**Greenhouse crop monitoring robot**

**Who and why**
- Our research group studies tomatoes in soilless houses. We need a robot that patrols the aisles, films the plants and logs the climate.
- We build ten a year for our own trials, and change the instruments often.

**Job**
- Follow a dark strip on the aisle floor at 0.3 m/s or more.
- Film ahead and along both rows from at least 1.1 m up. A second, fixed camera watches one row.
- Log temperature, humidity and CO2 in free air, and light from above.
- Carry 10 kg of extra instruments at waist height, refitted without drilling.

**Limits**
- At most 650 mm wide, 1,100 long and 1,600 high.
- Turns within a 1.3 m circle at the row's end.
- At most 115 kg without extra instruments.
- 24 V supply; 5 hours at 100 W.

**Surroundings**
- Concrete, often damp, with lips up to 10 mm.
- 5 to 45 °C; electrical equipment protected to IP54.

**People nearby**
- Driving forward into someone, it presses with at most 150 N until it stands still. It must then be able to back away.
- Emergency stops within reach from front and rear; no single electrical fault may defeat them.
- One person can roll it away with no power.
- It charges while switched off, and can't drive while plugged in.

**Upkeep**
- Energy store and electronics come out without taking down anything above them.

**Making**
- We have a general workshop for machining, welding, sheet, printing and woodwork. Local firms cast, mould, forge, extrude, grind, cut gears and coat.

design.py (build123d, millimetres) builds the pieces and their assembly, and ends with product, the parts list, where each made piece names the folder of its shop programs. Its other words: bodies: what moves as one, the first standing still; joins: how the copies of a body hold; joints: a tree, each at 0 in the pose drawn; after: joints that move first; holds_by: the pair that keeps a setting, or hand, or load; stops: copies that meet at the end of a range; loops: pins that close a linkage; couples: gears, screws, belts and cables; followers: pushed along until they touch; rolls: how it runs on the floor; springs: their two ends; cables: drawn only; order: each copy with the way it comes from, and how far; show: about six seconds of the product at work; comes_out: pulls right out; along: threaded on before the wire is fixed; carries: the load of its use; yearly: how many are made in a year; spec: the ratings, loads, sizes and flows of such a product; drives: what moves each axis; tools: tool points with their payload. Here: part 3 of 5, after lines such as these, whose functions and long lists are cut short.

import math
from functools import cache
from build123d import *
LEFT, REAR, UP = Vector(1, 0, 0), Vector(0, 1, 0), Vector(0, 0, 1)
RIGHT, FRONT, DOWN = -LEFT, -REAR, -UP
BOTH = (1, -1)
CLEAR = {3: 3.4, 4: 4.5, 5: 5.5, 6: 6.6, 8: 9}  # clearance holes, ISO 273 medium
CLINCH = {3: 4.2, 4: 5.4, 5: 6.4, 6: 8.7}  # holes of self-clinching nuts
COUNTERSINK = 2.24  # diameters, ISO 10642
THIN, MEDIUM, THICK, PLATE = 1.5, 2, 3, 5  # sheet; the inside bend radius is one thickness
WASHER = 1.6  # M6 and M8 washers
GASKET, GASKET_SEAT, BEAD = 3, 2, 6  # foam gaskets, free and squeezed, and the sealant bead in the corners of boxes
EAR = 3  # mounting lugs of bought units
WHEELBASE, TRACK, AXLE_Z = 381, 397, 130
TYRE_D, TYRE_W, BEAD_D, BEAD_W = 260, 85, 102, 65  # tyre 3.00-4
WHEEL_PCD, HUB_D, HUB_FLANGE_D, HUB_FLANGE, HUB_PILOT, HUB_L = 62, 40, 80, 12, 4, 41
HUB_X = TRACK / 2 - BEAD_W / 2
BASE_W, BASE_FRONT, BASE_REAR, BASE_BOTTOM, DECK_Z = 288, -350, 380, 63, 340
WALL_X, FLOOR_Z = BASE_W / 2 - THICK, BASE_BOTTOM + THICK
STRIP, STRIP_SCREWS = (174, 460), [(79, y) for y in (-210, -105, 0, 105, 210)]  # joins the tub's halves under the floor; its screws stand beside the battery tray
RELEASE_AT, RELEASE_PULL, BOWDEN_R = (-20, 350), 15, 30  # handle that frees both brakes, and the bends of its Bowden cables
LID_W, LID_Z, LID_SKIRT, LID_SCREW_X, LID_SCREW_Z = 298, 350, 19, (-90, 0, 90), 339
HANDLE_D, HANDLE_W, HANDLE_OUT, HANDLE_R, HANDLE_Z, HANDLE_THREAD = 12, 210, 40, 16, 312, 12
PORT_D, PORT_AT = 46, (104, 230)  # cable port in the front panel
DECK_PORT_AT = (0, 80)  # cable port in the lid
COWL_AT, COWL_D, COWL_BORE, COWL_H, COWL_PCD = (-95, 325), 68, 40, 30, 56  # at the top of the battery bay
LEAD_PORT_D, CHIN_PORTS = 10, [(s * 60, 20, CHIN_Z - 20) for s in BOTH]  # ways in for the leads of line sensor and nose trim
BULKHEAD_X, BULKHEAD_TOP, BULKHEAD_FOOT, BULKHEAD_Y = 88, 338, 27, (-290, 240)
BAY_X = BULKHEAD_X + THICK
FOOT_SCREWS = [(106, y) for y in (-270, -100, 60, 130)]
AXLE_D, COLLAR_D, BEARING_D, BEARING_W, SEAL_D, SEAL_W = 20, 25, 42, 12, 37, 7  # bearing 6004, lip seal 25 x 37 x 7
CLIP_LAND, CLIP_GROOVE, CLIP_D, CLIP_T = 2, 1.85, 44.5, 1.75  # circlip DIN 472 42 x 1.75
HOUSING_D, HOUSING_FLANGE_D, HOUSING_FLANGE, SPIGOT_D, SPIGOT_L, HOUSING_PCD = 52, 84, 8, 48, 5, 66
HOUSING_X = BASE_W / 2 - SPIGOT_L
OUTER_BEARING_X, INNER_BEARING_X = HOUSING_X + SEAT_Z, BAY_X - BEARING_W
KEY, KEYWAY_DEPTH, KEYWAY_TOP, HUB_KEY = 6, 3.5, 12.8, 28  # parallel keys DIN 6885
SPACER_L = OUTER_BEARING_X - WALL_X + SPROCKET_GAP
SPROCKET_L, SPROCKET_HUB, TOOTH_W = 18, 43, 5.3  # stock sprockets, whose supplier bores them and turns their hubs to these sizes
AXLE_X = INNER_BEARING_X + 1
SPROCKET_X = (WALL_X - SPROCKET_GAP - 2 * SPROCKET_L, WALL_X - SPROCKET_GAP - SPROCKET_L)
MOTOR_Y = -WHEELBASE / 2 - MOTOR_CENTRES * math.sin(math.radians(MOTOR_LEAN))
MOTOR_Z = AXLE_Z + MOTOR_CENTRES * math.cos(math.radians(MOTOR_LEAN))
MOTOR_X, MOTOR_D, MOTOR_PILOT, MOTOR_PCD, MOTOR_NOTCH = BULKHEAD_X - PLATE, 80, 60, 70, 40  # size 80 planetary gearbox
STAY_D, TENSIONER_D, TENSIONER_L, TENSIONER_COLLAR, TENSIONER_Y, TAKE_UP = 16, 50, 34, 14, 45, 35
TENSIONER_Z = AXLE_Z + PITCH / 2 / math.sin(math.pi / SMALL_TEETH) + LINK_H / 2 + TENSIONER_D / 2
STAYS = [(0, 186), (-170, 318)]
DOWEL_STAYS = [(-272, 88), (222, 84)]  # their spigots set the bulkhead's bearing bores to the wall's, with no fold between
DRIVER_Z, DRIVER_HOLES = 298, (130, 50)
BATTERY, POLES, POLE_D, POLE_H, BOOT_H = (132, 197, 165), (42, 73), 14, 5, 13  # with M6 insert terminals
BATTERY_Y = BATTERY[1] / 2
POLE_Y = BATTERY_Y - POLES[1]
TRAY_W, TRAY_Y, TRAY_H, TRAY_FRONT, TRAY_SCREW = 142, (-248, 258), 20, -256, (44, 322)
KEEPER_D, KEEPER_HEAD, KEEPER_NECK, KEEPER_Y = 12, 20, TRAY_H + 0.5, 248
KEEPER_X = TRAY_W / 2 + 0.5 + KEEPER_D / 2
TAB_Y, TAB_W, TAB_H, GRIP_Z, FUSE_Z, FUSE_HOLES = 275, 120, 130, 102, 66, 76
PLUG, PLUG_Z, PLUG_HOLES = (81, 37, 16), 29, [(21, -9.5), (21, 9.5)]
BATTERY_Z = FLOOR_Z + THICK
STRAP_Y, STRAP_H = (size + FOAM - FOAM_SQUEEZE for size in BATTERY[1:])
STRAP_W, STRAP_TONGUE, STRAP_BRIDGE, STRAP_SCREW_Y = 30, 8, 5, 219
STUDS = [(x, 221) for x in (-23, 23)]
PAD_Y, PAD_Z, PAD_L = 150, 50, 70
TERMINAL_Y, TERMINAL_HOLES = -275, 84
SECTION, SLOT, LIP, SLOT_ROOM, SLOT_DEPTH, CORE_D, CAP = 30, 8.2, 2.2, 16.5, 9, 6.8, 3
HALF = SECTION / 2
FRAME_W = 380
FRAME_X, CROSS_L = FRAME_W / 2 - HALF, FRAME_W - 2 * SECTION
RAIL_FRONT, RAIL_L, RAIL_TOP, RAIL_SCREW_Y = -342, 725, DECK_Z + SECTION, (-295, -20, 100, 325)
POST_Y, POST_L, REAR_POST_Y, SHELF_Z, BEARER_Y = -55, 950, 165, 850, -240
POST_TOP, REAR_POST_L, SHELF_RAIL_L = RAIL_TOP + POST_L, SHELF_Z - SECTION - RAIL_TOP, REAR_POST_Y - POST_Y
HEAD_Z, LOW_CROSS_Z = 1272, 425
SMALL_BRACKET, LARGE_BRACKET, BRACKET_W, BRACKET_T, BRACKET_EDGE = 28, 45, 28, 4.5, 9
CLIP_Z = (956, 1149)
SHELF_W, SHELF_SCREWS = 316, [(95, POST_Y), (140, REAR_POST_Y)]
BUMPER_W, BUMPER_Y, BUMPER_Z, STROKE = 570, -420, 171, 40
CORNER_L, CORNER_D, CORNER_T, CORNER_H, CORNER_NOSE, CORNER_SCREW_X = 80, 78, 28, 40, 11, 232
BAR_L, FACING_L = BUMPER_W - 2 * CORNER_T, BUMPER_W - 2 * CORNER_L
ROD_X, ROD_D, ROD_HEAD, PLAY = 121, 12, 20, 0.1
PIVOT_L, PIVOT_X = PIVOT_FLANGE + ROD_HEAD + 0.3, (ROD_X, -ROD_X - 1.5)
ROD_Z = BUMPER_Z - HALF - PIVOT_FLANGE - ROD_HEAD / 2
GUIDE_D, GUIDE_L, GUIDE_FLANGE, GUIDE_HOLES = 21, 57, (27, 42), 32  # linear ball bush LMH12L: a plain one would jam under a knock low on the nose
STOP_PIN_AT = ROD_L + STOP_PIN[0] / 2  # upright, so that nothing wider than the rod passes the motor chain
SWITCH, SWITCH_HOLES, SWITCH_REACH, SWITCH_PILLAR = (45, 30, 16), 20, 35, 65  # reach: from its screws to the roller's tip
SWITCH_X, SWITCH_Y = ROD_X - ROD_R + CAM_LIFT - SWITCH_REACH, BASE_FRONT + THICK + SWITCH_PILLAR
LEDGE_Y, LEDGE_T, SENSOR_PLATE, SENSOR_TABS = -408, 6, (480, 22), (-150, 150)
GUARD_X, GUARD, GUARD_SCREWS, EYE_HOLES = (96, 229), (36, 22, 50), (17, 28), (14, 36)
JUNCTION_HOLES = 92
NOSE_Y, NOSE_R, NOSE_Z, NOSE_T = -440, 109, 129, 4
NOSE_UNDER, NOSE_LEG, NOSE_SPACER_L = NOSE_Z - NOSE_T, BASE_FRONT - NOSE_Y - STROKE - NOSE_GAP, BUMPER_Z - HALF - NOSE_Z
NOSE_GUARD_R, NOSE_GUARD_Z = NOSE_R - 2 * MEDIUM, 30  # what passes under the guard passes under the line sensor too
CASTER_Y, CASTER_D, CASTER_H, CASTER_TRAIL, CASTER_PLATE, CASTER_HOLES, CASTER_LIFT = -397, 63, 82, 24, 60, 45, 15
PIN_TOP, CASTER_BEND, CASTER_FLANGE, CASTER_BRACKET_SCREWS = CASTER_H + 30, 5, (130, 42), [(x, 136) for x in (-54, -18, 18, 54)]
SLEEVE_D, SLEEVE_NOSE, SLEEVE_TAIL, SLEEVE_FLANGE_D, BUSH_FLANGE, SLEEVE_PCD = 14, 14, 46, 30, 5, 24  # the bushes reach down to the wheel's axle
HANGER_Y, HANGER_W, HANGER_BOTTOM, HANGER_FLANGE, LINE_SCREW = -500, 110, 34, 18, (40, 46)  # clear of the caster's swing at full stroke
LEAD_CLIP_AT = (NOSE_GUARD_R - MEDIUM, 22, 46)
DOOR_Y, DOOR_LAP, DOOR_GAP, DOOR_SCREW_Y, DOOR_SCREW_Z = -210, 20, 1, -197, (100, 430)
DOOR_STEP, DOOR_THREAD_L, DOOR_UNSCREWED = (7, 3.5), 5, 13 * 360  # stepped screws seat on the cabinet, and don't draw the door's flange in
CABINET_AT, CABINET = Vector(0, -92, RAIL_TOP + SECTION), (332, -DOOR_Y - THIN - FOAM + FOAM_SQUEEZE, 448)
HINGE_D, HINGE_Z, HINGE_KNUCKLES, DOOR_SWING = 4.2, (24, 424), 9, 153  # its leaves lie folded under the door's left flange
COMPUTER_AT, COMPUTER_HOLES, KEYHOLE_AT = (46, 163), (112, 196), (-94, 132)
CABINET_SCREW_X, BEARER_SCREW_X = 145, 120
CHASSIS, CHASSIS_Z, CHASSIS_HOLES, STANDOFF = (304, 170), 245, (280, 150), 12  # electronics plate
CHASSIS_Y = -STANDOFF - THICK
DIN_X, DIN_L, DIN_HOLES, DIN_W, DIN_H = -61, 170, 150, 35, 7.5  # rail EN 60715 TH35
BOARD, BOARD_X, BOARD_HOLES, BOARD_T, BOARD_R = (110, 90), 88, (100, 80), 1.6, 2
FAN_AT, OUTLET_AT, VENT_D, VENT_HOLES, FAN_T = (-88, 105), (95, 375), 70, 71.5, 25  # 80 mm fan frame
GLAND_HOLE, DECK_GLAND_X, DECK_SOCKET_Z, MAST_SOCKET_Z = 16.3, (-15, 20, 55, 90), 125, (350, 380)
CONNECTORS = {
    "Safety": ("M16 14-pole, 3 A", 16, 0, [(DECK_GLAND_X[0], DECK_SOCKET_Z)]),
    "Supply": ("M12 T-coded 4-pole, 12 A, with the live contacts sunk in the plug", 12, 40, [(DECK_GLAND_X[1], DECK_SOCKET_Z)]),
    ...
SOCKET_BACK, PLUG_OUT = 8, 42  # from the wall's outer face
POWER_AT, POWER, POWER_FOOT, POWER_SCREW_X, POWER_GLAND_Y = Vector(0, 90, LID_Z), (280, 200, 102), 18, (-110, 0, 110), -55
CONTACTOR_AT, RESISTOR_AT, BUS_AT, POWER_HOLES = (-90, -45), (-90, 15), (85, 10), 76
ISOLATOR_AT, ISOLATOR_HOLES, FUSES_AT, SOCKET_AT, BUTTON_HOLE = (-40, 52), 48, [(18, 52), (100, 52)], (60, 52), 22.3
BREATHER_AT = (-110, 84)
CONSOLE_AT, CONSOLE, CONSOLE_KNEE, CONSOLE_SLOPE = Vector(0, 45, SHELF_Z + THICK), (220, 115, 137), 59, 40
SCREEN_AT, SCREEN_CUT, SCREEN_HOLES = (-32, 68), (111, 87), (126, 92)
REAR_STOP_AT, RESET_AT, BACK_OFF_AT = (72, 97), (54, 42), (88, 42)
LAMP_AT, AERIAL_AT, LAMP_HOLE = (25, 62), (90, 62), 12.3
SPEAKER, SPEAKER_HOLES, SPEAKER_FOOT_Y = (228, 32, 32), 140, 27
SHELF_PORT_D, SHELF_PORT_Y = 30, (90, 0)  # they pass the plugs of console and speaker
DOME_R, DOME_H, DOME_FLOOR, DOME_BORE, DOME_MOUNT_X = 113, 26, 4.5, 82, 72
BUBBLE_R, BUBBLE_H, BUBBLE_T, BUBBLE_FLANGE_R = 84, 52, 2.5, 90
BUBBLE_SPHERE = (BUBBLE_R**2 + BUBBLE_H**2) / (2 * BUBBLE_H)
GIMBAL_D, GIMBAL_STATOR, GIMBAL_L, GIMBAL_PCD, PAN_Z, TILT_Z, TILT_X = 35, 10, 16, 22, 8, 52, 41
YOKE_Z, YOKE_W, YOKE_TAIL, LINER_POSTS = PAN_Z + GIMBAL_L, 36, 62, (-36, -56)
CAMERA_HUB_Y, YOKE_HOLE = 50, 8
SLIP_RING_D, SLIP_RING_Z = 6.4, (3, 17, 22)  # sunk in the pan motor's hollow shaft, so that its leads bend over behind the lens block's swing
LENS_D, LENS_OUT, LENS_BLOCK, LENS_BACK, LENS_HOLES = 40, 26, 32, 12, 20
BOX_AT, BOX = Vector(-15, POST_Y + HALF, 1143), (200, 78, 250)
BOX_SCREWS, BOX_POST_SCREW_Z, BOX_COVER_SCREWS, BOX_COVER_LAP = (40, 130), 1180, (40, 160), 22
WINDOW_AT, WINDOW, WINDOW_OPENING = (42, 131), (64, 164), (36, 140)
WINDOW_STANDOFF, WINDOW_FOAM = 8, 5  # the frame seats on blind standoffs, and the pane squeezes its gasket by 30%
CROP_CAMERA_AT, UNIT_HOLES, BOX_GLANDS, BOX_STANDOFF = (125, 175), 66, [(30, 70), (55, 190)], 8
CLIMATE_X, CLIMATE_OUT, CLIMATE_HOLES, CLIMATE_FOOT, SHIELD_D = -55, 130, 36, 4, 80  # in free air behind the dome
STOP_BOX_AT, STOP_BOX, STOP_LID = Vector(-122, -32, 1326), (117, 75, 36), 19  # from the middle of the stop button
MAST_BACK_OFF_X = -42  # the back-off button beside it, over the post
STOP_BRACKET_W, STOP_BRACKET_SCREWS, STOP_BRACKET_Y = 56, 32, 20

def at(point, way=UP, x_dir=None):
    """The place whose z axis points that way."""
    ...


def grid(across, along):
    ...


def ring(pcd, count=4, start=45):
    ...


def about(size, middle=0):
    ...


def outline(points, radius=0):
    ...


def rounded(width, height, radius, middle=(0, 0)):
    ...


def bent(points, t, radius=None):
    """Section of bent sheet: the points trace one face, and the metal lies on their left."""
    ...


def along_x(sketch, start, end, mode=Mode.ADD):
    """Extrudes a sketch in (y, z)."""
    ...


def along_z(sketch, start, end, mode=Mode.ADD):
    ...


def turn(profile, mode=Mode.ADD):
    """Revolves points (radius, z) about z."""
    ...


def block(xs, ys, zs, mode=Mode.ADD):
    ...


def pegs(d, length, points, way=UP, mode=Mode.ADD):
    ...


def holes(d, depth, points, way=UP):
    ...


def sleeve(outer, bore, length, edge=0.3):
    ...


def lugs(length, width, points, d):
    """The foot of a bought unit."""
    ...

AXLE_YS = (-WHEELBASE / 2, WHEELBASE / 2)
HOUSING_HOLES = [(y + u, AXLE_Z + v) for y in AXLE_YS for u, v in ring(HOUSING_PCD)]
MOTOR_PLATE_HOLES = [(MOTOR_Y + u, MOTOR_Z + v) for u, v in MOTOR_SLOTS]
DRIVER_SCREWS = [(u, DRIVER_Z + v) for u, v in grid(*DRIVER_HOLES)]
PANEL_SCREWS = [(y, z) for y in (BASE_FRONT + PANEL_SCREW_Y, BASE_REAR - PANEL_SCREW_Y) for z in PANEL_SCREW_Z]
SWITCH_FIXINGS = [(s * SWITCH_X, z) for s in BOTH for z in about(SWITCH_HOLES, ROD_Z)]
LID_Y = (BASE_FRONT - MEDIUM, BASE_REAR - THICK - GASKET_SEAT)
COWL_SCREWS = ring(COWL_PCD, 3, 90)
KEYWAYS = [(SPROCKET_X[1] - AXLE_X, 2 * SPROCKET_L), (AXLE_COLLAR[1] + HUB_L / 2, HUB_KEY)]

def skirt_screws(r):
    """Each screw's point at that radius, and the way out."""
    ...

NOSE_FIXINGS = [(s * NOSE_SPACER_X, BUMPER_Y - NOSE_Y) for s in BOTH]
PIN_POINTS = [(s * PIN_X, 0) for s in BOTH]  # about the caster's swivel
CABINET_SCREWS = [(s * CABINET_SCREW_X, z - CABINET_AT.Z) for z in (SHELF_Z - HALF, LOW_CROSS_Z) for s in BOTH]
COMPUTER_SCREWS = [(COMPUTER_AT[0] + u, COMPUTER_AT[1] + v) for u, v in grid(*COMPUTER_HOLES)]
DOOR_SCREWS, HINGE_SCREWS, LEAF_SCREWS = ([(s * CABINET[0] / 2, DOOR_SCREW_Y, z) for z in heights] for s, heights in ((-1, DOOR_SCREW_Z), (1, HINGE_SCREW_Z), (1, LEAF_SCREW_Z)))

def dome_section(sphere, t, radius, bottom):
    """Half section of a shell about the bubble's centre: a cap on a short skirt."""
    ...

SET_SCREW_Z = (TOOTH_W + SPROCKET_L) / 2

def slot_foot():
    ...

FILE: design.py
def make_cable_clip():
    with BuildPart() as clip:
        along_x(slot_foot(), *about(5))
        block(about(5), about(7.8), (-1, 0))
        along_x(rounded(19, 23, 6, (0, 11.5)), *about(5))
        along_x(rounded(16, 20, 4.5, (0, 11.5)), *about(5), Mode.SUBTRACT)
    return clip.part


def make_end_cap():
    with BuildPart() as cap:
        along_z(rounded(SECTION, SECTION, 2), 0, CAP)
        chamfer(cap.faces().sort_by(Axis.Z)[-1].edges(), 0.8)
        pegs(CORE_D + 0.08, 10, [(0, 0)], DOWN)
    return cap.part


# Bought: electrics


def make_terminal_block(pitch, hole):
    with BuildPart() as terminals:
        along_z(rounded(pitch + 12, 22, 2), 0, EAR)
        holes(hole, EAR, [(x, 0) for x in about(pitch)])
        block(about(pitch - 14), about(22), (EAR, 16))
        pegs(6, 3, [(10 * k - 25, 0, 16) for k in range(6)])
    return terminals.part


def make_precharge_resistor():
    with BuildPart() as resistor:
        lugs(POWER_HOLES + 12, 20, [(x, 0) for x in about(POWER_HOLES)], 4)
        along_x(rounded(16, 16, 3, (0, 8)), *about(50))
    return resistor.part


def make_contactor():
    with BuildPart() as contactor:
        lugs(POWER_HOLES + 12, 30, [(x, 0) for x in about(POWER_HOLES)], 4)
        along_z(rounded(56, 44, 8), 0, 44)
        pegs(10, 8, [(x, 0, 44) for x in about(30)])
    return contactor.part


def make_fuse_holder():
    with BuildPart() as holder:
        lugs(FUSE_HOLES + 12, 24, [(x, 0) for x in about(FUSE_HOLES)], 4)
        along_z(rounded(60, 24, 3), EAR, 20)
        pegs(10, 6, [(x, 0, 20) for x in about(30)])
    return holder.part


def make_isolator():
    """Behind a wall at z = 0, with its key through it."""
    with BuildPart() as isolator:
        along_z(rounded(ISOLATOR_HOLES + 12, 46, 6), -30, 0)
        pegs(21, 14, [(0, 0)])
        along_z(rounded(20, 7, 2), 14, 30)
        pegs(10, 8, [(x, 0, -30) for x in about(24)], DOWN)
        holes(4, 10, [(x, 0) for x in about(ISOLATOR_HOLES)], DOWN)
    return isolator.part


def make_panel_device(thread, head, behind):
    """A button, lamp, socket, fuse holder or aerial: head is its outline (radius, z) in front of the panel."""
    with BuildPart() as device:
        turn([(0, -behind), (thread / 2 - 2, -behind), (thread / 2 - 2, -12), (thread / 2, -12), (thread / 2, 0), *head])
    return device.part


MUSHROOM = [(14.5, 0), (14.5, 8), (11, 10), (11, 16), (20, 18), (20, 29), (17, 34), (9, 36), (0, 36)]
PUSH_BUTTON = [(14.5, 0), (14.5, 8), (11.5, 9), (11.5, 11), (0, 12)]
SOCKET = [(14.5, 0), (14.5, 4), (15.5, 4), (15.5, 8), (14, 10), (0, 10)]  # with its cap shut
LAMP = [(9, 0), (9, 2), (7, 5), (0, 6)]
FUSE_CAP = [(8, 0), (8, 3), (6.5, 3), (6.5, 11), (0, 11)]
BREATHER = [(8.5, 0), (8.5, 6), (7, 7), (0, 7)]
AERIAL = [(8, 0), (8, 17), (6, 20), (0, 20)]


def make_stop_base():
    with BuildPart() as base:
        along_z(rounded(*STOP_BOX[:2], 5, (MAST_BACK_OFF_X / 2, 0)), 0, STOP_BOX[2])
        pegs(16, 16, [(-50, 12)], DOWN)  # gland, behind the post
        holes(4, 9, [(x, STOP_BRACKET_Y) for x in about(STOP_BRACKET_SCREWS)])
    return base.part


def make_stop_lid():
    with BuildPart() as lid:
        along_z(rounded(*STOP_BOX[:2], 5, (MAST_BACK_OFF_X / 2, 0)), 0, STOP_LID)
        fillet(lid.faces().sort_by(Axis.Z)[-1].edges(), 3)
        holes(7, 3, [(MAST_BACK_OFF_X / 2 + x, y, STOP_LID) for x, y in grid(STOP_BOX[0] - 17, 58)], DOWN)
    return lid.part


def make_stop_knob():
    with BuildPart() as knob:
        turn([(0, 0), *MUSHROOM])
    return knob.part


def make_mast_back_off_button():
    with BuildPart() as button:
        turn([(0, 0), *PUSH_BUTTON])
    return button.part


def make_light_sensor():
    with BuildPart() as sensor:
        turn([(0, 0), (12, 0), (12, 30), (10, 35), (5, 38), (0, 38)])
    return sensor.part


def make_touch_panel():
    with BuildPart() as panel:
        along_z(rounded(SCREEN_HOLES[0] + 10, SCREEN_HOLES[1] + 10, 4), 0, 7)
        block(about(96), about(56), (6, 7), Mode.SUBTRACT)
        along_z(rounded(SCREEN_CUT[0] - 1, SCREEN_CUT[1] - 1, 2), -30, 0)
        holes(3, 5.5, grid(*SCREEN_HOLES))
    return panel.part


def make_speaker():
    length, depth, height = SPEAKER
    with BuildPart() as speaker:
        with Locations((0, 0, 4 + height / 2)):
            Box(length, depth, height)
        fillet(speaker.edges(), 6)
        for x in about(SPEAKER_HOLES):
            along_z(rounded(16, 44, 3, (x, 12)), 0, EAR)
            block(about(16, x), about(16), (EAR, 5))
        holes(CLEAR[4], EAR, [(x, SPEAKER_FOOT_Y) for x in about(SPEAKER_HOLES)])
    return speaker.part


def make_computer():
    with BuildPart() as computer:
        along_z(rounded(COMPUTER_HOLES[0] + 20, COMPUTER_HOLES[1] + 16, 4), 0, 38)
        with Locations((0, 0, 44)):
            with GridLocations(10, 0, 13, 1):
                Box(3, COMPUTER_HOLES[1], 12)
        holes(4, 10, grid(*COMPUTER_HOLES))
    return computer.part


def make_din_rail():
    with BuildPart() as rail:
        hat = [(-DIN_W / 2, DIN_H - 1), (-13.5, DIN_H - 1), (-13.5, 0), (13.5, 0), (13.5, DIN_H - 1), (DIN_W / 2, DIN_H - 1)]
        along_x(bent(hat, 1, 0.8), *about(DIN_L))
        holes(CLEAR[5], 1, [(x, 0) for x in about(DIN_HOLES)])
    return rail.part


def make_rail_module(width, height, depth):
    with BuildPart() as module:
        side = [(height / 2, 4), (height / 2, depth * 0.7), (height / 2 - 12, depth * 0.7), (height / 2 - 12, depth)]
        along_x(outline(side + [(-y, z) for y, z in side[::-1]]), *about(width))
        lip = DIN_W / 2
        catch = [(lip, DIN_H), (lip, DIN_H - 1), (lip - 0.6, DIN_H - 1), (lip - 0.6, DIN_H - 1.5), (lip + 0.3, 4)]
        along_x(outline(catch + [(-y, z) for y, z in catch[::-1]]), *about(width), Mode.SUBTRACT)
        block(about(width), (lip - 1.5, lip), (DIN_H, 24), Mode.SUBTRACT)  # frees the sprung latch
        block(about(width), (lip + 1.5, lip + 3), (4, 24), Mode.SUBTRACT)
    return module.part


def make_vent():
    """A filter housing with a louvred face, open toward the wall at z = 0."""
    depth = 16
    with BuildPart() as vent:
        along_z(rounded(82, 82, 4), 0, depth)
        holes(VENT_D - 2, depth - 3, [(0, 0)])
        for k in range(-3, 4):
            block(about(46), about(4, 7 * k), (depth - 3, depth), Mode.SUBTRACT)
        holes(4, 11, grid(VENT_HOLES, VENT_HOLES))
    return vent.part


def make_fan():
    with BuildPart() as fan:
        along_z(rounded(80, 80, 4), 0, FAN_T)
        holes(76, FAN_T, [(0, 0)])
        holes(CLEAR[4], FAN_T, grid(VENT_HOLES, VENT_HOLES))
        pegs(30, FAN_T - 2, [(0, 0)])
        block(about(78), about(4), (0, 3))
        block(about(4), about(78), (0, 3))
        with PolarLocations(24, 7):
            with Locations(Location((0, 0, 14), (40, 0, 0))):
                Box(22, 16, 1.2)
    return fan.part


def make_crop_camera():
    """On its foot, looking along x."""
    with BuildPart() as camera:
        lugs(30, UNIT_HOLES + 10, [(0, y) for y in about(UNIT_HOLES)], 3)
        along_x(rounded(50, 50, 5, (0, 25 + EAR)), -25, 30)
        pegs(32, 38, [(30, 0, 25 + EAR + 4)], LEFT)
        holes(24, 2, [(68, 0, 25 + EAR + 4)], RIGHT)
    return camera.part


def make_climate_sensor():
    """On its arm, which points along z; the shield stands toward -y, with the fan in its cap."""
    with BuildPart() as sensor:
        along_z(rounded(CLIMATE_HOLES + 18, 28, 3), 0, CLIMATE_FOOT)
        holes(CLEAR[6], CLIMATE_FOOT, [(x, 0) for x in about(CLIMATE_HOLES)])
        along_z(rounded(16, 16, 2), CLIMATE_FOOT, CLIMATE_OUT + 8)
        pegs(14, 12, [(0, -6, CLIMATE_OUT)], FRONT)
        pegs(SHIELD_D / 2, 90, [(0, -16, CLIMATE_OUT)], FRONT)
        pegs(SHIELD_D, 3, [(0, -16 - 12 * k, CLIMATE_OUT) for k in range(7)], FRONT)
        pegs(SHIELD_D, 20, [(0, -100, CLIMATE_OUT)], FRONT)
    return sensor.part


def make_bubble():
    with BuildPart() as bubble:
        revolve(Plane.XZ * dome_section(BUBBLE_SPHERE, BUBBLE_T, BUBBLE_R, DOME_H), Axis.Z)
        turn([(BUBBLE_R - 1, DOME_H), (BUBBLE_FLANGE_R, DOME_H), (BUBBLE_FLANGE_R, DOME_H + BUBBLE_T), (BUBBLE_R - 1, DOME_H + BUBBLE_T)])
    return bubble.part


def make_gimbal_stator():
    with BuildPart() as stator:
        add(sleeve(GIMBAL_D, 11.1, GIMBAL_STATOR))
        holes(3, 6, ring(GIMBAL_PCD))
    return stator.part


def make_gimbal_rotor():
    with BuildPart() as rotor:
        turn([(4, 1), (5.5, 1), (5.5, GIMBAL_STATOR), (8, GIMBAL_STATOR), (8, GIMBAL_STATOR + 0.5), (GIMBAL_D / 2, GIMBAL_STATOR + 0.5), (GIMBAL_D / 2, GIMBAL_L), (4, GIMBAL_L)])
        holes(3, 5, [(x, y, GIMBAL_L) for x, y in ring(GIMBAL_PCD)], DOWN)
    return rotor.part


def make_slip_ring():
    low, high, _ = SLIP_RING_Z
    with BuildPart() as capsule:
        turn([(0, low), (2.7, low), (2.7, PAN_Z), (5.2, PAN_Z), (5.2, PAN_Z + 0.7), (3.7, PAN_Z + 0.7), (3.7, high), (0, high)])
        holes(4.1, 8, [(0, 0, high)], DOWN)
    return capsule.part


def make_slip_ring_rotor():
    _, low, high = SLIP_RING_Z
    with BuildPart() as rotor:
        turn([(0, low - 8), (2, low - 8), (2, low + 0.3), (SLIP_RING_D / 2, low + 0.3), (SLIP_RING_D / 2, high), (0, high)])
    return rotor.part


def make_camera_hub():
    with BuildPart() as hub:
        along_z(rounded(56, 26, 2), 0, 12)
    return hub.part


def make_lens_block():
    with BuildPart() as camera:
        along_z(rounded(LENS_BLOCK, LENS_BLOCK, 3), -LENS_BACK, 12)
        turn([(0, 12), (LENS_D / 2 - 4, 12), (LENS_D / 2, 16), (LENS_D / 2, LENS_OUT), (LENS_D / 2 - 3, LENS_OUT), (LENS_D / 2 - 4, LENS_OUT - 1), (9, LENS_OUT + 2.5), (0, LENS_OUT + 3.5)])
        holes(3, 6, [(x, 0, -LENS_BACK) for x in about(LENS_HOLES)])
    return camera.part


# Standard parts

BUTTON_HEADS = {3: (5.7, 1.65, 2), 4: (7.6, 2.2, 2.5), 5: (9.5, 2.75, 3), 6: (10.5, 3.3, 4), 8: (14, 4.4, 5)}  # ISO 7380: head, height, key
CAP_HEADS = {4: (7, 4, 3), 6: (10, 6, 5), 8: (13, 8, 6)}  # ISO 4762
CLINCH_BODIES = {3: (6.3, 1.5), 4: (7.9, 2), 5: (8.7, 2), 6: (11, 4)}


def hexagon(across):
    with BuildSketch() as sketch:
        RegularPolygon(across / 2, 6, major_radius=False)
    return sketch.sketch


def make_countersunk_screw(d, length):
    r = COUNTERSINK * d / 2
    with BuildPart() as screw:
        turn([(0, -length), (0.4 * d, -length), (d / 2, 0.1 * d - length), (d / 2, d / 2 - r), (r, 0), (0, 0)])
        along_z(hexagon(BUTTON_HEADS[d][2]), -0.36 * d, 0, Mode.SUBTRACT)
    return screw.part


@cache
def make_screw(standard, d, length):
    if standard == "ISO10642":
        return make_countersunk_screw(d, length)
    head, height, key = (BUTTON_HEADS if standard == "ISO7380" else CAP_HEADS)[d]
    r = head / 2
    crown = [(r, 0.15 * height), (0.9 * r, 0.4 * height), (0.68 * r, 0.78 * height), (0.42 * r, height)] if standard == "ISO7380" else [(r, 0.9 * height), (0.9 * r, height)]
    with BuildPart() as screw:
        turn([(0, -length), (0.4 * d, -length), (d / 2, 0.1 * d - length), (d / 2, 0), (r, 0), *crown, (0, height)])
        along_z(hexagon(key), 0.45 * height, height, Mode.SUBTRACT)
    return screw.part


def make_set_screw():
    with BuildPart() as screw:
        turn([(0, -6), (1.9, -6), (2.5, -5.4), (2.5, 0), (0, 0)])
        along_z(hexagon(2.5), -2.3, 0, Mode.SUBTRACT)
    return screw.part


def make_nut(d, across, height, collar=0):
    with BuildPart() as nut:
        along_z(hexagon(across), 0, height)
        if collar:
            turn([(0, height), (0.47 * across, height), (0.4 * across, height + collar), (0, height + collar)])
        holes(d, height + collar, [(0, 0)])
    return nut.part


def make_clinch_nut(d):
    shank, (body, height) = CLINCH[d] / 2, CLINCH_BODIES[d]
    with BuildPart() as nut:
        turn([(d / 2, -0.9), (shank, -0.9), (shank, 0), (body / 2, 0), (body / 2, height), (d / 2, height)])
    return nut.part


def make_stud():
    with BuildPart() as stud:
        turn([(0, 0), (3, 0), (3, 14.4), (2.4, 15), (0, 15)])
    return stud.part


def make_insert():
    with BuildPart() as insert:
        turn([(2, -6), (2.5, -6), (2.5, 0), (2, 0)])
    return insert.part


def make_gland():
    with BuildPart() as gland:
        turn([(0, -8), (8, -8), (8, 0), (7.6, 0), (7.6, 5.5), (10.6, 5.5), (10.6, 19), (7.6, 25), (0, 25)])
        along_z(hexagon(19), 0, 3.5)
        holes(10, 33, [(0, 0, -8)])
    return gland.part


def coding(d, angle, play, mode):
    """The key of a connector, at the face where its halves meet."""
    if angle is not None:
        with Locations(Rot(0, 0, angle) * Pos(d / 2 - 2.5, 0, 14)):
            Box(2 + play, 2 + play, 8 + play, mode=mode)


def make_panel_socket(name):
    _, d, angle, _ = CONNECTORS[name]
    with BuildPart() as socket:
        turn([(0, -SOCKET_BACK), (8, -SOCKET_BACK), (8, 0), (d / 2, 0), (d / 2, 14), (0, 14)])
        along_z(hexagon(19), 0, 3.5)
        coding(d, angle, 0.2, Mode.SUBTRACT)
    return socket.part


def make_lead_plug(name):
    _, d, angle, _ = CONNECTORS[name]
    r = d / 2
    with BuildPart() as plug:
        turn([(r, 6), (r + 1.5, 6), (r + 1.5, 19), (r + 1, 19), (r + 1, 34), (5.5, PLUG_OUT), (0, PLUG_OUT), (0, 14), (r, 14)])
        coding(d, angle, 0, Mode.ADD)
    return plug.part


def make_door_screw():
    step, length = DOOR_STEP
    end = -length - DOOR_THREAD_L
    with BuildPart() as screw:
        turn([(0, end), (1.6, end), (2, end + 0.4), (2, -length), (step / 2, -length), (step / 2, 0), (5, 0), (5, 2.5), (4.5, 3), (0, 3)])
        along_z(hexagon(3), 0.5, 3, Mode.SUBTRACT)
    return screw.part


def make_blind_standoff():
    with BuildPart() as standoff:
        pegs(4.2, WINDOW_STANDOFF, [(0, 0)])
        holes(3, 5, [(0, 0, WINDOW_STANDOFF)], DOWN)
    return standoff.part


def make_grommet(hole, wall, leads=(), membrane=1.5):
    """In a wall below z = 0; leads: the cables (x, y, diameter) that a membrane at its back closes on."""
    r, back, lip = hole / 2, -wall - 2, min(hole / 10, 3)
    with BuildPart() as grommet:
        turn([(r - 2, back), (r + lip, back), (r + lip, -wall), (r, -wall), (r, 0), (r + 3, 0), (r + 3, 2), (r - 2, 2)])
        if leads:
            pegs(hole, membrane, [(0, 0, back)])
        for x, y, d in leads:
            holes(d, membrane, [(x, y, back)])
    return grommet.part


def make_cable_bush():
    """Reaches down the pan motor's shaft, and takes the slip ring's rotor round with the yoke."""
    foot = SLIP_RING_Z[1] + 2 - YOKE_Z - MEDIUM
    with BuildPart() as bush:
        turn([(SLIP_RING_D / 2, foot), (YOKE_HOLE / 2 - 0.2, foot), (YOKE_HOLE / 2, -MEDIUM), (YOKE_HOLE / 2, 0), (5, 0), (5, 1), (3.7, 1), (SLIP_RING_D / 2, 0.5)])
    return bush.part


def make_vent_patch():
    with BuildPart() as patch:
        pegs(19, 0.3, [(0, 0)])
    return patch.part


# Where the copies stand


def facing(origin, way, points):
    return [origin * at(p, way) for p in points]


HERE, SIDES, OVER = Location(), [Location(), Rot(0, 0, 180)], Rot(180, 0, 0)
AXLES = [side * at((0, y, AXLE_Z), LEFT) for side in SIDES for y in AXLE_YS]  # left front, left rear, right rear, right front
MOTORS = [side * at((MOTOR_X, MOTOR_Y, MOTOR_Z), LEFT) for side in SIDES]
FRONT_PANEL, REAR_PANEL = Pos(0, BASE_FRONT, 0), Pos(0, BASE_REAR, 0) * Rot(0, 0, 180)
NOSE, CASTER, LEDGE = Pos(0, NOSE_Y, 0), Pos(0, CASTER_Y, 0), Pos(0, LEDGE_Y, BUMPER_Z + HALF)
TRAY = Pos(0, 0, FLOOR_Z)
TAB = TRAY * Pos(0, TAB_Y, 0)
IN_CABINET, IN_POWER, IN_CONSOLE, IN_BOX, ON_STOP = (Pos(p) for p in (CABINET_AT, POWER_AT, CONSOLE_AT, BOX_AT, STOP_BOX_AT))
ON_CHASSIS = IN_CABINET * at((0, CHASSIS_Y, CHASSIS_Z), FRONT)
DOME = at((0, POST_Y - HALF, HEAD_Z), FRONT)
LENS, TILT_MOTOR = DOME * Pos(0, 0, TILT_Z), DOME * at((TILT_X, 0, TILT_Z), RIGHT)
WINDOW_FACE = IN_BOX * at((BOX[0], *WINDOW_AT), LEFT, REAR)
GUARDS = [LEDGE * Pos(s * x, 0, LEDGE_T) * side for s, side in zip(BOTH, SIDES) for x in GUARD_X]
SOCKETS = {name: facing(IN_CABINET, REAR, [(x, 0, z) for x, z in points]) for name, (*_, points) in CONNECTORS.items()}
GLANDS = facing(IN_POWER, UP, [(x, POWER_GLAND_Y, POWER[2]) for x in DECK_GLAND_X]) + facing(IN_BOX, RIGHT, [(0, y, z) for y, z in BOX_GLANDS])
RELEASE = Pos(*RELEASE_AT, LID_Z)
BUTTONS = facing(IN_CONSOLE, REAR, [(x, CONSOLE[1], z) for x, z in (REAR_STOP_AT, RESET_AT, BACK_OFF_AT)]) + facing(IN_POWER, REAR, [(SOCKET_AT[0], POWER[1] / 2, SOCKET_AT[1])])
FITTINGS = facing(IN_CONSOLE, UP, [(x, y, CONSOLE[2]) for x, y in (LAMP_AT, AERIAL_AT)]) + facing(IN_POWER, REAR, [(x, POWER[1] / 2, z) for x, z in (*FUSES_AT, BREATHER_AT)])
BUMPER_BUSHES = facing(FRONT_PANEL, REAR, [(s * ROD_X, THICK, ROD_Z) for s in BOTH])
RODS = [at((s * ROD_X, BUMPER_Y, ROD_Z), REAR) for s in BOTH]
CASTER_BUSHES = facing(CASTER, UP, [(x, y, CASTER_H) for x, y in PIN_POINTS])
SWITCHES = [at((s * SWITCH_X, SWITCH_Y, ROD_Z), REAR, LEFT * s) for s in BOTH]
COWL = Pos(*COWL_AT, LID_Z)
ON_BOARD = ON_CHASSIS * Pos(BOARD_X, 0, 0) * Rot(0, 0, -90)
BEHIND = Pos(0, 0, -THIN) * OVER


def on_axles(x, axles=AXLES):
    return [axle * Pos(0, 0, x) for axle in axles]


def on_sides(way, points):
    return [place for side in SIDES for place in facing(side, way, points)]


def round_each(places, way, points):
    return [screw for place in places for screw in facing(place, way, points)]


def in_corners(floor, width, length, t=THIN):
    """The four inside corners of a pan, whose underside lies at floor."""
    x, y = width / 2 - t, length / 2 - t
    return [floor * Pos(u, v, t) * Rot(0, 0, 90 * k) for k, (u, v) in enumerate(((-x, -y), (x, -y), (x, y), (-x, y)))]


def fixings(host, out, along, points):
    """Slot nuts in one face of a profile."""
    return [(host, at(p, out, along)) for p in points]


# Corner brackets: the corner, then each leg's direction and the profile that it lies on
CROSSINGS = [(POST_Y, LOW_CROSS_Z), (POST_Y, SHELF_Z - HALF), (POST_Y, HEAD_Z), (REAR_POST_Y, SHELF_Z - HALF)]
SMALL_CORNERS, BEARER_CORNERS, LARGE_CORNERS = [], [], []

for n, s in enumerate(BOTH, 1):
    x, inner, inward, under = s * FRAME_X, s * CROSS_L / 2, RIGHT * s, SHELF_Z - SECTION
    rail, post, rear_post, shelf_rail = (f"{name}-{n}" for name in ("Rail", "Post", "Rear post", "Shelf rail"))
    SMALL_CORNERS += [
        ((x, POST_Y - HALF, RAIL_TOP), FRONT, rail, UP, post),
        ((x, POST_Y + HALF, RAIL_TOP), REAR, rail, UP, post),
        ((x, POST_Y + HALF, under), REAR, shelf_rail, DOWN, post),
        ((inner, POST_Y, LOW_CROSS_Z + HALF), inward, "Cross member-1", UP, post),
        ((inner, POST_Y, HEAD_Z - HALF), inward, "Cross member-3", DOWN, post),
        ((inner, REAR_POST_Y, under), inward, "Cross member-4", DOWN, rear_post),
    ]
    BEARER_CORNERS += [((x, BEARER_Y - HALF, RAIL_TOP), FRONT, rail, UP, "Bearer-1")]
    LARGE_CORNERS += [
        ((x, REAR_POST_Y - HALF, RAIL_TOP), FRONT, rail, UP, rear_post),
        ((x, REAR_POST_Y - HALF, under), FRONT, shelf_rail, DOWN, rear_post),
        ((inner, POST_Y, SHELF_Z), inward, "Cross member-2", UP, post),
    ]


def bracket_fixings(corners, leg):
    found = []
    for corner, first, on_first, second, on_second in corners:
        for way, host, out in ((first, on_first, second), (second, on_second, first)):
            found += fixings(host, out, LEFT if host == "Bearer-1" else way, [Vector(corner) + way * (HALF if host == "Bearer-1" else leg - BRACKET_EDGE)])
    return found


# Screws into slot nuts: what each clamps, and where
SLOT_SCREWS = {
    "Bracket screw": (BRACKET_T, bracket_fixings(SMALL_CORNERS + BEARER_CORNERS, SMALL_BRACKET) + bracket_fixings(LARGE_CORNERS, LARGE_BRACKET)),
    "Rail screw": (THICK, [f for n, s in enumerate(BOTH, 1) for f in fixings(f"Rail-{n}", DOWN, REAR, [(s * FRAME_X, y, DECK_Z) for y in RAIL_SCREW_Y])]),
    "Shelf screw": (THICK, [f for n, (x, y) in zip((2, 4), SHELF_SCREWS) for f in fixings(f"Cross member-{n}", UP, LEFT, [(s * x, y, SHELF_Z) for s in BOTH])]),
    "Cabinet spacer": (0, [f for n in (1, 2) for f in fixings(f"Cross member-{n}", FRONT, LEFT, [(s * CABINET_SCREW_X, POST_Y - HALF, CROSSINGS[n - 1][1]) for s in BOTH])]),
    "Cabinet foot screw": (THIN, fixings("Bearer-1", UP, LEFT, [(s * BEARER_SCREW_X, BEARER_Y, CABINET_AT.Z) for s in BOTH])),
    "Dome screw": (DOME_FLOOR + WASHER, fixings("Cross member-3", FRONT, LEFT, [(s * DOME_MOUNT_X, POST_Y - HALF, HEAD_Z) for s in BOTH])),
    "Sensor box screw": (THIN, fixings("Cross member-3", REAR, LEFT, [(x, BOX_AT.Y, HEAD_Z) for x in BOX_SCREWS]) + fixings("Post-1", REAR, UP, [(FRAME_X, BOX_AT.Y, BOX_POST_SCREW_Z)])),
    "Stop bracket screw": (THICK, fixings("Cross member-3", REAR, LEFT, [(x, BOX_AT.Y, HEAD_Z) for x in about(STOP_BRACKET_SCREWS, STOP_BOX_AT.X)])),
    "Climate sensor screw": (CLIMATE_FOOT, fixings("Cross member-3", REAR, LEFT, [(x, BOX_AT.Y, HEAD_Z) for x in about(CLIMATE_HOLES, CLIMATE_X)])),
    "Corner screw": (CORNER_H / 2 - HALF + WASHER, fixings("Bumper bar-1", DOWN, LEFT, [(s * CORNER_SCREW_X, BUMPER_Y, BUMPER_Z - HALF) for s in BOTH])),
    "Sensor plate screw": (LEDGE_T, fixings("Bumper bar-1", UP, LEFT, [(x, BUMPER_Y, BUMPER_Z + HALF) for x in SENSOR_TABS])),
    "Pivot screw": (PIVOT_L + WASHER, fixings("Bumper bar-1", DOWN, LEFT, [(x, BUMPER_Y, BUMPER_Z - HALF) for x in PIVOT_X])),
    "Nose screw": (NOSE_SPACER_L + NOSE_T + WASHER, fixings("Bumper bar-1", DOWN, LEFT, [(x, BUMPER_Y, BUMPER_Z - HALF) for x, _ in NOSE_FIXINGS])),
}


def washers(*names):
    return [place * Pos(0, 0, SLOT_SCREWS[name][0] - WASHER) for name in names for _, place in SLOT_SCREWS[name][1]]


places = {
    **{name: [place * Pos(0, 0, grip) for _, place in found] for name, (grip, found) in SLOT_SCREWS.items()},
    "Wide washer": washers("Corner screw", "Pivot screw", "Nose screw"),
    "Sealing washer": washers("Dome screw"),
    # Base
    "Left tub side": [HERE],
    "Right tub side": [HERE],
    "Floor strip": [Pos(0, 0, BASE_BOTTOM - THICK)],
    "Floor strip screw": [at((s * x, y, BASE_BOTTOM - THICK), DOWN) for s in BOTH for x, y in STRIP_SCREWS],
    "Front panel": [FRONT_PANEL],
    "Rear panel": [REAR_PANEL],
    "Lid": [HERE],
    "Handle": [panel * Pos(0, 0, HANDLE_Z) for panel in (FRONT_PANEL, REAR_PANEL)],
    "Handle screw": round_each((FRONT_PANEL, REAR_PANEL), REAR, [(x, THICK, HANDLE_Z) for x in about(HANDLE_W)]),
    "Panel screw": [at((s * BASE_W / 2, y, z), LEFT * s) for y, z in PANEL_SCREWS for s in BOTH],
    "Lid screw": facing(FRONT_PANEL, FRONT, [(x, -MEDIUM, LID_SCREW_Z) for x in LID_SCREW_X]),
    "Battery door screw": facing(REAR_PANEL, FRONT, [(x, 0, LID_SCREW_Z) for x in LID_SCREW_X]),
    "Lid gasket": facing(REAR_PANEL, FRONT, [(0, THICK + GASKET_SEAT, LID_SCREW_Z)]),
    "Brake release": [RELEASE],
    "Brake release handle": [RELEASE],
    "Brake release nut": [RELEASE * Pos(0, 0, -MEDIUM) * OVER],
    "Port grommet": facing(FRONT_PANEL, FRONT, [(PORT_AT[0], 0, PORT_AT[1])]),
    "Deck lead seal": [Pos(*DECK_PORT_AT, LID_Z)],
    "Lid seal": in_corners(at((0, sum(LID_Y) / 2, LID_Z), DOWN), LID_W, LID_Y[1] - LID_Y[0], MEDIUM),
    "Deck seal": [Pos(s * LID_W / 2, (BASE_FRONT + LID_Y[1]) / 2, DECK_Z) * side for s, side in zip(BOTH, SIDES)],
    "Cowl gasket": [COWL],
    "Vent cowl": [COWL * Pos(0, 0, GASKET_SEAT)],
    "Cowl screw": facing(COWL, DOWN, [(x, y, -MEDIUM) for x, y in COWL_SCREWS]),
    "Lead grommet": facing(FRONT_PANEL, (FRONT + DOWN).normalized(), CHIN_PORTS),
    "Shelf grommet": [Pos(0, SHELF_PORT_Y[1], SHELF_Z + THICK)],
    "Console lead seal": [Pos(0, SHELF_PORT_Y[0], SHELF_Z + THICK)],
    # Drive
    "Bulkhead": SIDES,
    "Bulkhead screw": on_sides(DOWN, [(x, y, BASE_BOTTOM) for x, y in FOOT_SCREWS]),
    "Foot shim": on_sides(UP, [(x, y, FLOOR_Z) for x, y in FOOT_SCREWS]),
    "Dowel stay": on_sides(LEFT, [(BAY_X, y, z) for y, z in DOWEL_STAYS]),
    "Dowel washer": on_sides(LEFT, [(BASE_W / 2, y, z) for y, z in DOWEL_STAYS]) + on_sides(RIGHT, [(BULKHEAD_X, y, z) for y, z in DOWEL_STAYS]),
    "Dowel screw": on_sides(LEFT, [(BASE_W / 2 + WASHER, y, z) for y, z in DOWEL_STAYS]) + on_sides(RIGHT, [(BULKHEAD_X - WASHER, y, z) for y, z in DOWEL_STAYS]),
    "Bay stay": on_sides(LEFT, [(BAY_X, y, z) for y, z in STAYS]),
    "Stay screw": on_sides(LEFT, [(BASE_W / 2, y, z) for y, z in STAYS]) + on_sides(RIGHT, [(BULKHEAD_X, y, z) for y, z in STAYS]),
    "Tensioner pin": on_sides(LEFT, [(BAY_X, TENSIONER_Y, TENSIONER_Z)]),
    "Tensioner": on_sides(LEFT, [(BAY_X + TENSIONER_COLLAR + 0.5, TENSIONER_Y, TENSIONER_Z)]),
    "Tensioner washer": on_sides(RIGHT, [(BULKHEAD_X, TENSIONER_Y, TENSIONER_Z)]),
    "Tensioner screw": on_sides(RIGHT, [(BULKHEAD_X - WASHER, TENSIONER_Y, TENSIONER_Z)]),
    "Bearing housing": on_axles(HOUSING_X),
    "Floating housing": [place * OVER for place in on_axles(BAY_X)],
    "Circlip": on_axles(OUTER_BEARING_X - CLIP_T),
    "Housing screw with thread lock": on_sides(LEFT, [(BASE_W / 2 + HOUSING_FLANGE, y, z) for y, z in HOUSING_HOLES]) + on_sides(RIGHT, [(BULKHEAD_X - HOUSING_FLANGE, y, z) for y, z in HOUSING_HOLES]),
    "Bearing outer ring": on_axles(OUTER_BEARING_X) + on_axles(INNER_BEARING_X),
    "Bearing inner ring": on_axles(OUTER_BEARING_X) + on_axles(INNER_BEARING_X),
    "Axle seal": on_axles(OUTER_BEARING_X + BEARING_W + 1),
    "Axle": on_axles(AXLE_X),
    "Axle spacer": on_axles(OUTER_BEARING_X - SPACER_L),
    "Inner spacer": on_axles(BAY_X, AXLES[::2]),
    "Axle sleeve": on_axles(BAY_X, AXLES[1::2]),
    "Axle washer": on_axles(INNER_BEARING_X - THICK),
    "Axle screw with thread lock": [place * OVER for place in on_axles(INNER_BEARING_X - THICK)],
    "Long sprocket key": on_axles(SPROCKET_X[1], AXLES[::2]),
    "Sprocket key": on_axles(SPROCKET_X[1] + SPROCKET_L / 2, AXLES[1::2]),
    "Hub key": on_axles(AXLE_X + KEYWAYS[1][0]),
    "Small sprocket": on_axles(SPROCKET_X[1]) + on_axles(SPROCKET_X[0] - MOTOR_X, MOTORS),
    "Large sprocket": on_axles(SPROCKET_X[0], AXLES[::2]),
    "Sprocket set screw": round_each(MOTORS, LEFT, [(AXLE_D / 2 - KEYWAY_DEPTH + KEY + 6, 0, SPROCKET_X[0] - MOTOR_X + SET_SCREW_Z)]),
    "Axle chain": on_axles(SPROCKET_X[1], AXLES[::2]),
    "Motor chain": on_axles(SPROCKET_X[0], AXLES[::2]),
    "Gearmotor": MOTORS,
    "Gearmotor shaft": MOTORS,
    "Motor plate": MOTORS,
    "Gearmotor screw": round_each(MOTORS, UP, [(x, y, PLATE) for x, y in ring(MOTOR_PCD)]),
    "Motor plate screw": on_sides(RIGHT, [(MOTOR_X, y, z) for y, z in MOTOR_PLATE_HOLES]),
    "Motor driver": [side * at((BULKHEAD_X, 0, DRIVER_Z), RIGHT, FRONT) for side in SIDES],
    "Driver screw": on_sides(RIGHT, [(BULKHEAD_X - EAR, y, z) for y, z in DRIVER_SCREWS]),
    # Wheels
    "Hub": on_axles(HUB_X),
    "Rim": on_axles(HUB_X),
    "Tyre": on_axles(TRACK / 2),
    "Rim ring": on_axles(HUB_X + BEAD_W),
    "Wheel screw": round_each(on_axles(HUB_X + BEAD_W + PLATE), UP, ring(WHEEL_PCD)),
    "Hub washer": on_axles(HUB_X + HUB_L),
    "Hub nut": on_axles(HUB_X + HUB_L + 3),
    # Batteries
    "Battery tray": [TRAY],
    "Tray keeper": facing(TRAY, UP, [(s * KEEPER_X, y) for y in about(2 * KEEPER_Y) for s in BOTH]),
    "Keeper screw": facing(TRAY, UP, [(s * KEEPER_X, y, KEEPER_NECK + PLATE) for y in about(2 * KEEPER_Y) for s in BOTH]),
    "Tray chock": [TRAY],
    "Tray screw": facing(TRAY, UP, [(s * TRAY_SCREW[0], TRAY_SCREW[1], PLATE) for s in BOTH]),
    "Battery": [side * Pos(0, -BATTERY_Y, BATTERY_Z) for side in SIDES],
    "Link fuse": [Pos(-POLES[0], POLE_Y, BATTERY_Z + BATTERY[2])],
    "Pole screw": [Pos(-POLES[0], POLE_Y, BATTERY_Z + BATTERY[2] + POLE_H + MEDIUM)],
    "Pole boot": [Pos(x, y, BATTERY_Z + BATTERY[2]) for x, y in ((POLES[0], -POLE_Y), (POLES[0], POLE_Y), (-POLES[0], -POLE_Y))],
    "Front battery stop": [SIDES[1] * Pos(0, 0, BATTERY_Z)],
    "Rear battery stop": [Pos(0, 0, BATTERY_Z)],
    "Battery stop stud": on_sides(UP, [(x, y, FLOOR_Z) for x, y in STUDS]),
    "Battery stop nut": on_sides(UP, [(x, y, BATTERY_Z + THICK) for x, y in STUDS]),
    "Battery strap": [Pos(0, 0, BATTERY_Z + STRAP_H)],
    "Strap screw": [Pos(0, STRAP_SCREW_Y, BATTERY_Z + STRAP_H + PLATE)],
    "Battery pad": on_sides(DOWN, [(0, PAD_Y, BATTERY_Z + STRAP_H)]) + on_sides(FRONT, [(0, STRAP_Y, BATTERY_Z + PAD_Z)]),
    "Main fuse": facing(TAB, REAR, [(0, 0, FUSE_Z)]),
    "Main fuse screw": facing(TAB, REAR, [(x, EAR, FUSE_Z) for x in about(FUSE_HOLES)]),
    "Battery plug": facing(TAB, REAR, [(0, 0, PLUG_Z)]),
    "Battery plug screw": facing(TAB, REAR, [(u, PLUG[2], PLUG_Z + v) for u, v in PLUG_HOLES]),
    "Signal terminal block": [Pos(0, TERMINAL_Y, FLOOR_Z)],
    "Terminal screw": [at((x, TERMINAL_Y, BASE_BOTTOM), DOWN) for x in about(TERMINAL_HOLES)],
    # Frame
    "Rail": [at((s * FRAME_X, RAIL_FRONT, DECK_Z + HALF), REAR) for s in BOTH],
    "Post": [Pos(s * FRAME_X, POST_Y, RAIL_TOP) for s in BOTH],
    "Rear post": [Pos(s * FRAME_X, REAR_POST_Y, RAIL_TOP) for s in BOTH],
    "Shelf rail": [at((s * FRAME_X, POST_Y + HALF, SHELF_Z - HALF), REAR) for s in BOTH],
    "Cross member": [at((-CROSS_L / 2, y, z), LEFT) for y, z in CROSSINGS],
    "Bearer": [at((CAP - FRAME_W / 2, BEARER_Y, RAIL_TOP + HALF), LEFT)],
    "Small corner bracket": [at(corner, second, first) for corner, first, _, second, _ in SMALL_CORNERS],
    "Bearer bracket": [at(corner, second, first) for corner, first, _, second, _ in BEARER_CORNERS],
    "Large corner bracket": [at(corner, second, first) for corner, first, _, second, _ in LARGE_CORNERS],
    "End cap": [
        at(point, way)
        for s in BOTH
        for point, way in (
            ((s * FRAME_X, POST_Y, POST_TOP), UP),
            ((s * FRAME_X, RAIL_FRONT, DECK_Z + HALF), FRONT),
            ((s * FRAME_X, RAIL_FRONT + RAIL_L, DECK_Z + HALF), REAR),
            ((s * FRAME_X, REAR_POST_Y + HALF, SHELF_Z - HALF), REAR),
            ((s * (FRAME_W / 2 - CAP), BEARER_Y, RAIL_TOP + HALF), LEFT * s),
        )
    ],
    "Cable clip": [at((-CROSS_L / 2, POST_Y, z), LEFT) for z in CLIP_Z],
    "Shelf": [Pos(0, 0, SHELF_Z)],
    # Bumper
    "Bumper bar": [at((-BAR_L / 2, BUMPER_Y, BUMPER_Z), LEFT)],
    "Bumper facing": [at((-FACING_L / 2, BUMPER_Y - HALF, BUMPER_Z), LEFT)],
    "Left corner": [Pos(BAR_L / 2, BUMPER_Y, BUMPER_Z)],
    "Right corner": [Pos(-BAR_L / 2, BUMPER_Y, BUMPER_Z)],
    "Bumper pivot": [at((x, BUMPER_Y, BUMPER_Z - HALF), DOWN) for x in PIVOT_X],
    "Bumper rod": RODS[:1],
    "Slotted bumper rod": RODS[1:],
    "Bumper spring": [rod * Pos(0, 0, ROD_HEAD / 2) for rod in RODS],
    "Bumper bush": BUMPER_BUSHES,
    "Bumper bush screw": round_each(BUMPER_BUSHES, UP, [(0, y, BUSH_FLANGE) for y in about(GUIDE_HOLES)]),
    "Bumper buffer": facing(FRONT_PANEL, FRONT, [(s * ROD_X, 0, BUMPER_Z) for s in BOTH]),
    "Stop pin": round_each(RODS, REAR, [(0, 0, STOP_PIN_AT)]),
    "Bumper switch": SWITCHES,
    "Switch plunger": SWITCHES,
    "Switch pillar": facing(FRONT_PANEL, REAR, [(x, THICK, z) for x, z in SWITCH_FIXINGS]),
    "Pillar screw": facing(FRONT_PANEL, FRONT, [(x, 0, z) for x, z in SWITCH_FIXINGS]),
    "Switch screw": [at((x, SWITCH_Y + SWITCH[2], z), REAR) for x, z in SWITCH_FIXINGS],
    "Sensor plate": [LEDGE],
    "Sensor guard": GUARDS,
    "Guard screw": round_each(GUARDS, UP, [(-x, 0, THICK) for x in GUARD_SCREWS]),
    "Range sensor": [LEDGE * Pos(s * (x - THICK - 6), 0, LEDGE_T) for s in BOTH for x in GUARD_X],
    "Range sensor screw": round_each(GUARDS, LEFT, [(0, 0, z) for z in EYE_HOLES]),
    "Junction box": [LEDGE * Pos(0, 0, LEDGE_T)],
    "Harness plug": [LEDGE * Pos(26, 0, LEDGE_T + 20)],
    "Junction screw": facing(LEDGE, UP, [(x, 0, LEDGE_T + EAR) for x in about(JUNCTION_HOLES)]),
    # Nose
    "Nose top": [NOSE],
    "Nose band": [NOSE],
    "Nose skirt": [NOSE],
    "Nose trim": [NOSE],
    "Nose guard": [NOSE],
    "Nose spacer": facing(NOSE, UP, [(x, y, NOSE_Z) for x, y in NOSE_FIXINGS]),
    "Lead clip": facing(NOSE, RIGHT, [LEAD_CLIP_AT]),
    "Skirt screw": [NOSE * at(point, way, UP) for point, way in skirt_screws(NOSE_R)],
    "Skirt nut": [NOSE * at(point, -way, UP) for point, way in skirt_screws(NOSE_GUARD_R - MEDIUM - 0.05)],
    "Sensor hanger": [Pos(0, HANGER_Y, 0)],
    "Line sensor": [Pos(0, HANGER_Y - MEDIUM, LINE_SCREW[1])],
    "Line sensor screw": [at((s * LINE_SCREW[0], HANGER_Y, LINE_SCREW[1]), REAR) for s in BOTH],
    "Caster bracket": [CASTER],
    "Caster bracket screw": facing(FRONT_PANEL, FRONT, [(x, -NOSE_T, z) for x, z in CASTER_BRACKET_SCREWS]),
    "Caster carrier": [CASTER * Pos(0, 0, CASTER_H)],
    "Caster bush": CASTER_BUSHES,
    "Bush screw": round_each(CASTER_BUSHES, DOWN, [(0, y, -BUSH_FLANGE) for y in about(SLEEVE_PCD)]),
    "Caster spring": facing(CASTER, UP, [(x, y, CASTER_H + THICK) for x, y in PIN_POINTS]),
    "Caster pin": facing(CASTER, UP, [(x, y, PIN_TOP) for x, y in PIN_POINTS]),
    "Pin screw": facing(CASTER, UP, [(x, y, PIN_TOP + NOSE_T) for x, y in PIN_POINTS]),
    "Caster plate": [CASTER],
    "Caster fork": [CASTER],
    "Caster wheel": facing(CASTER, LEFT, [(0, CASTER_TRAIL, CASTER_D / 2)]),
    "Caster screw with thread lock": facing(CASTER, DOWN, [(x, y, CASTER_H - THICK) for x, y in grid(CASTER_HOLES, CASTER_HOLES)]),
    # Cabinet
    "Cabinet": [IN_CABINET],
    "Cabinet door": [IN_CABINET],
    "Door gasket": facing(IN_CABINET, REAR, [(-DOOR_GAP / 2, DOOR_Y + THIN, CABINET[2] / 2)]),
    "Cabinet seal": in_corners(IN_CABINET * at((0, 0, CABINET[2] / 2), FRONT), CABINET[0], CABINET[2]),
    "Cabinet screw": facing(IN_CABINET, FRONT, [(x, -THIN, z) for x, z in CABINET_SCREWS]),
    "Hinge leaf": [IN_CABINET],
    "Door leaf": [IN_CABINET],
    "Hinge screw": facing(IN_CABINET * Pos(-THIN, 0, 0), RIGHT, HINGE_SCREWS),
    "Door leaf screw": facing(IN_CABINET * Pos(HINGE_D + THIN, 0, 0), LEFT, LEAF_SCREWS),
    "Door screw": facing(IN_CABINET * Pos(-DOOR_STEP[1], 0, 0), RIGHT, DOOR_SCREWS),
    "Vent patch": facing(IN_CABINET, REAR, [(KEYHOLE_AT[0], DOOR_Y + THIN, KEYHOLE_AT[1])]),
    "Computer": facing(IN_CABINET, REAR, [(COMPUTER_AT[0], DOOR_Y + THIN, COMPUTER_AT[1])]),
    "Computer screw": facing(IN_CABINET, FRONT, [(x, DOOR_Y, z) for x, z in COMPUTER_SCREWS]),
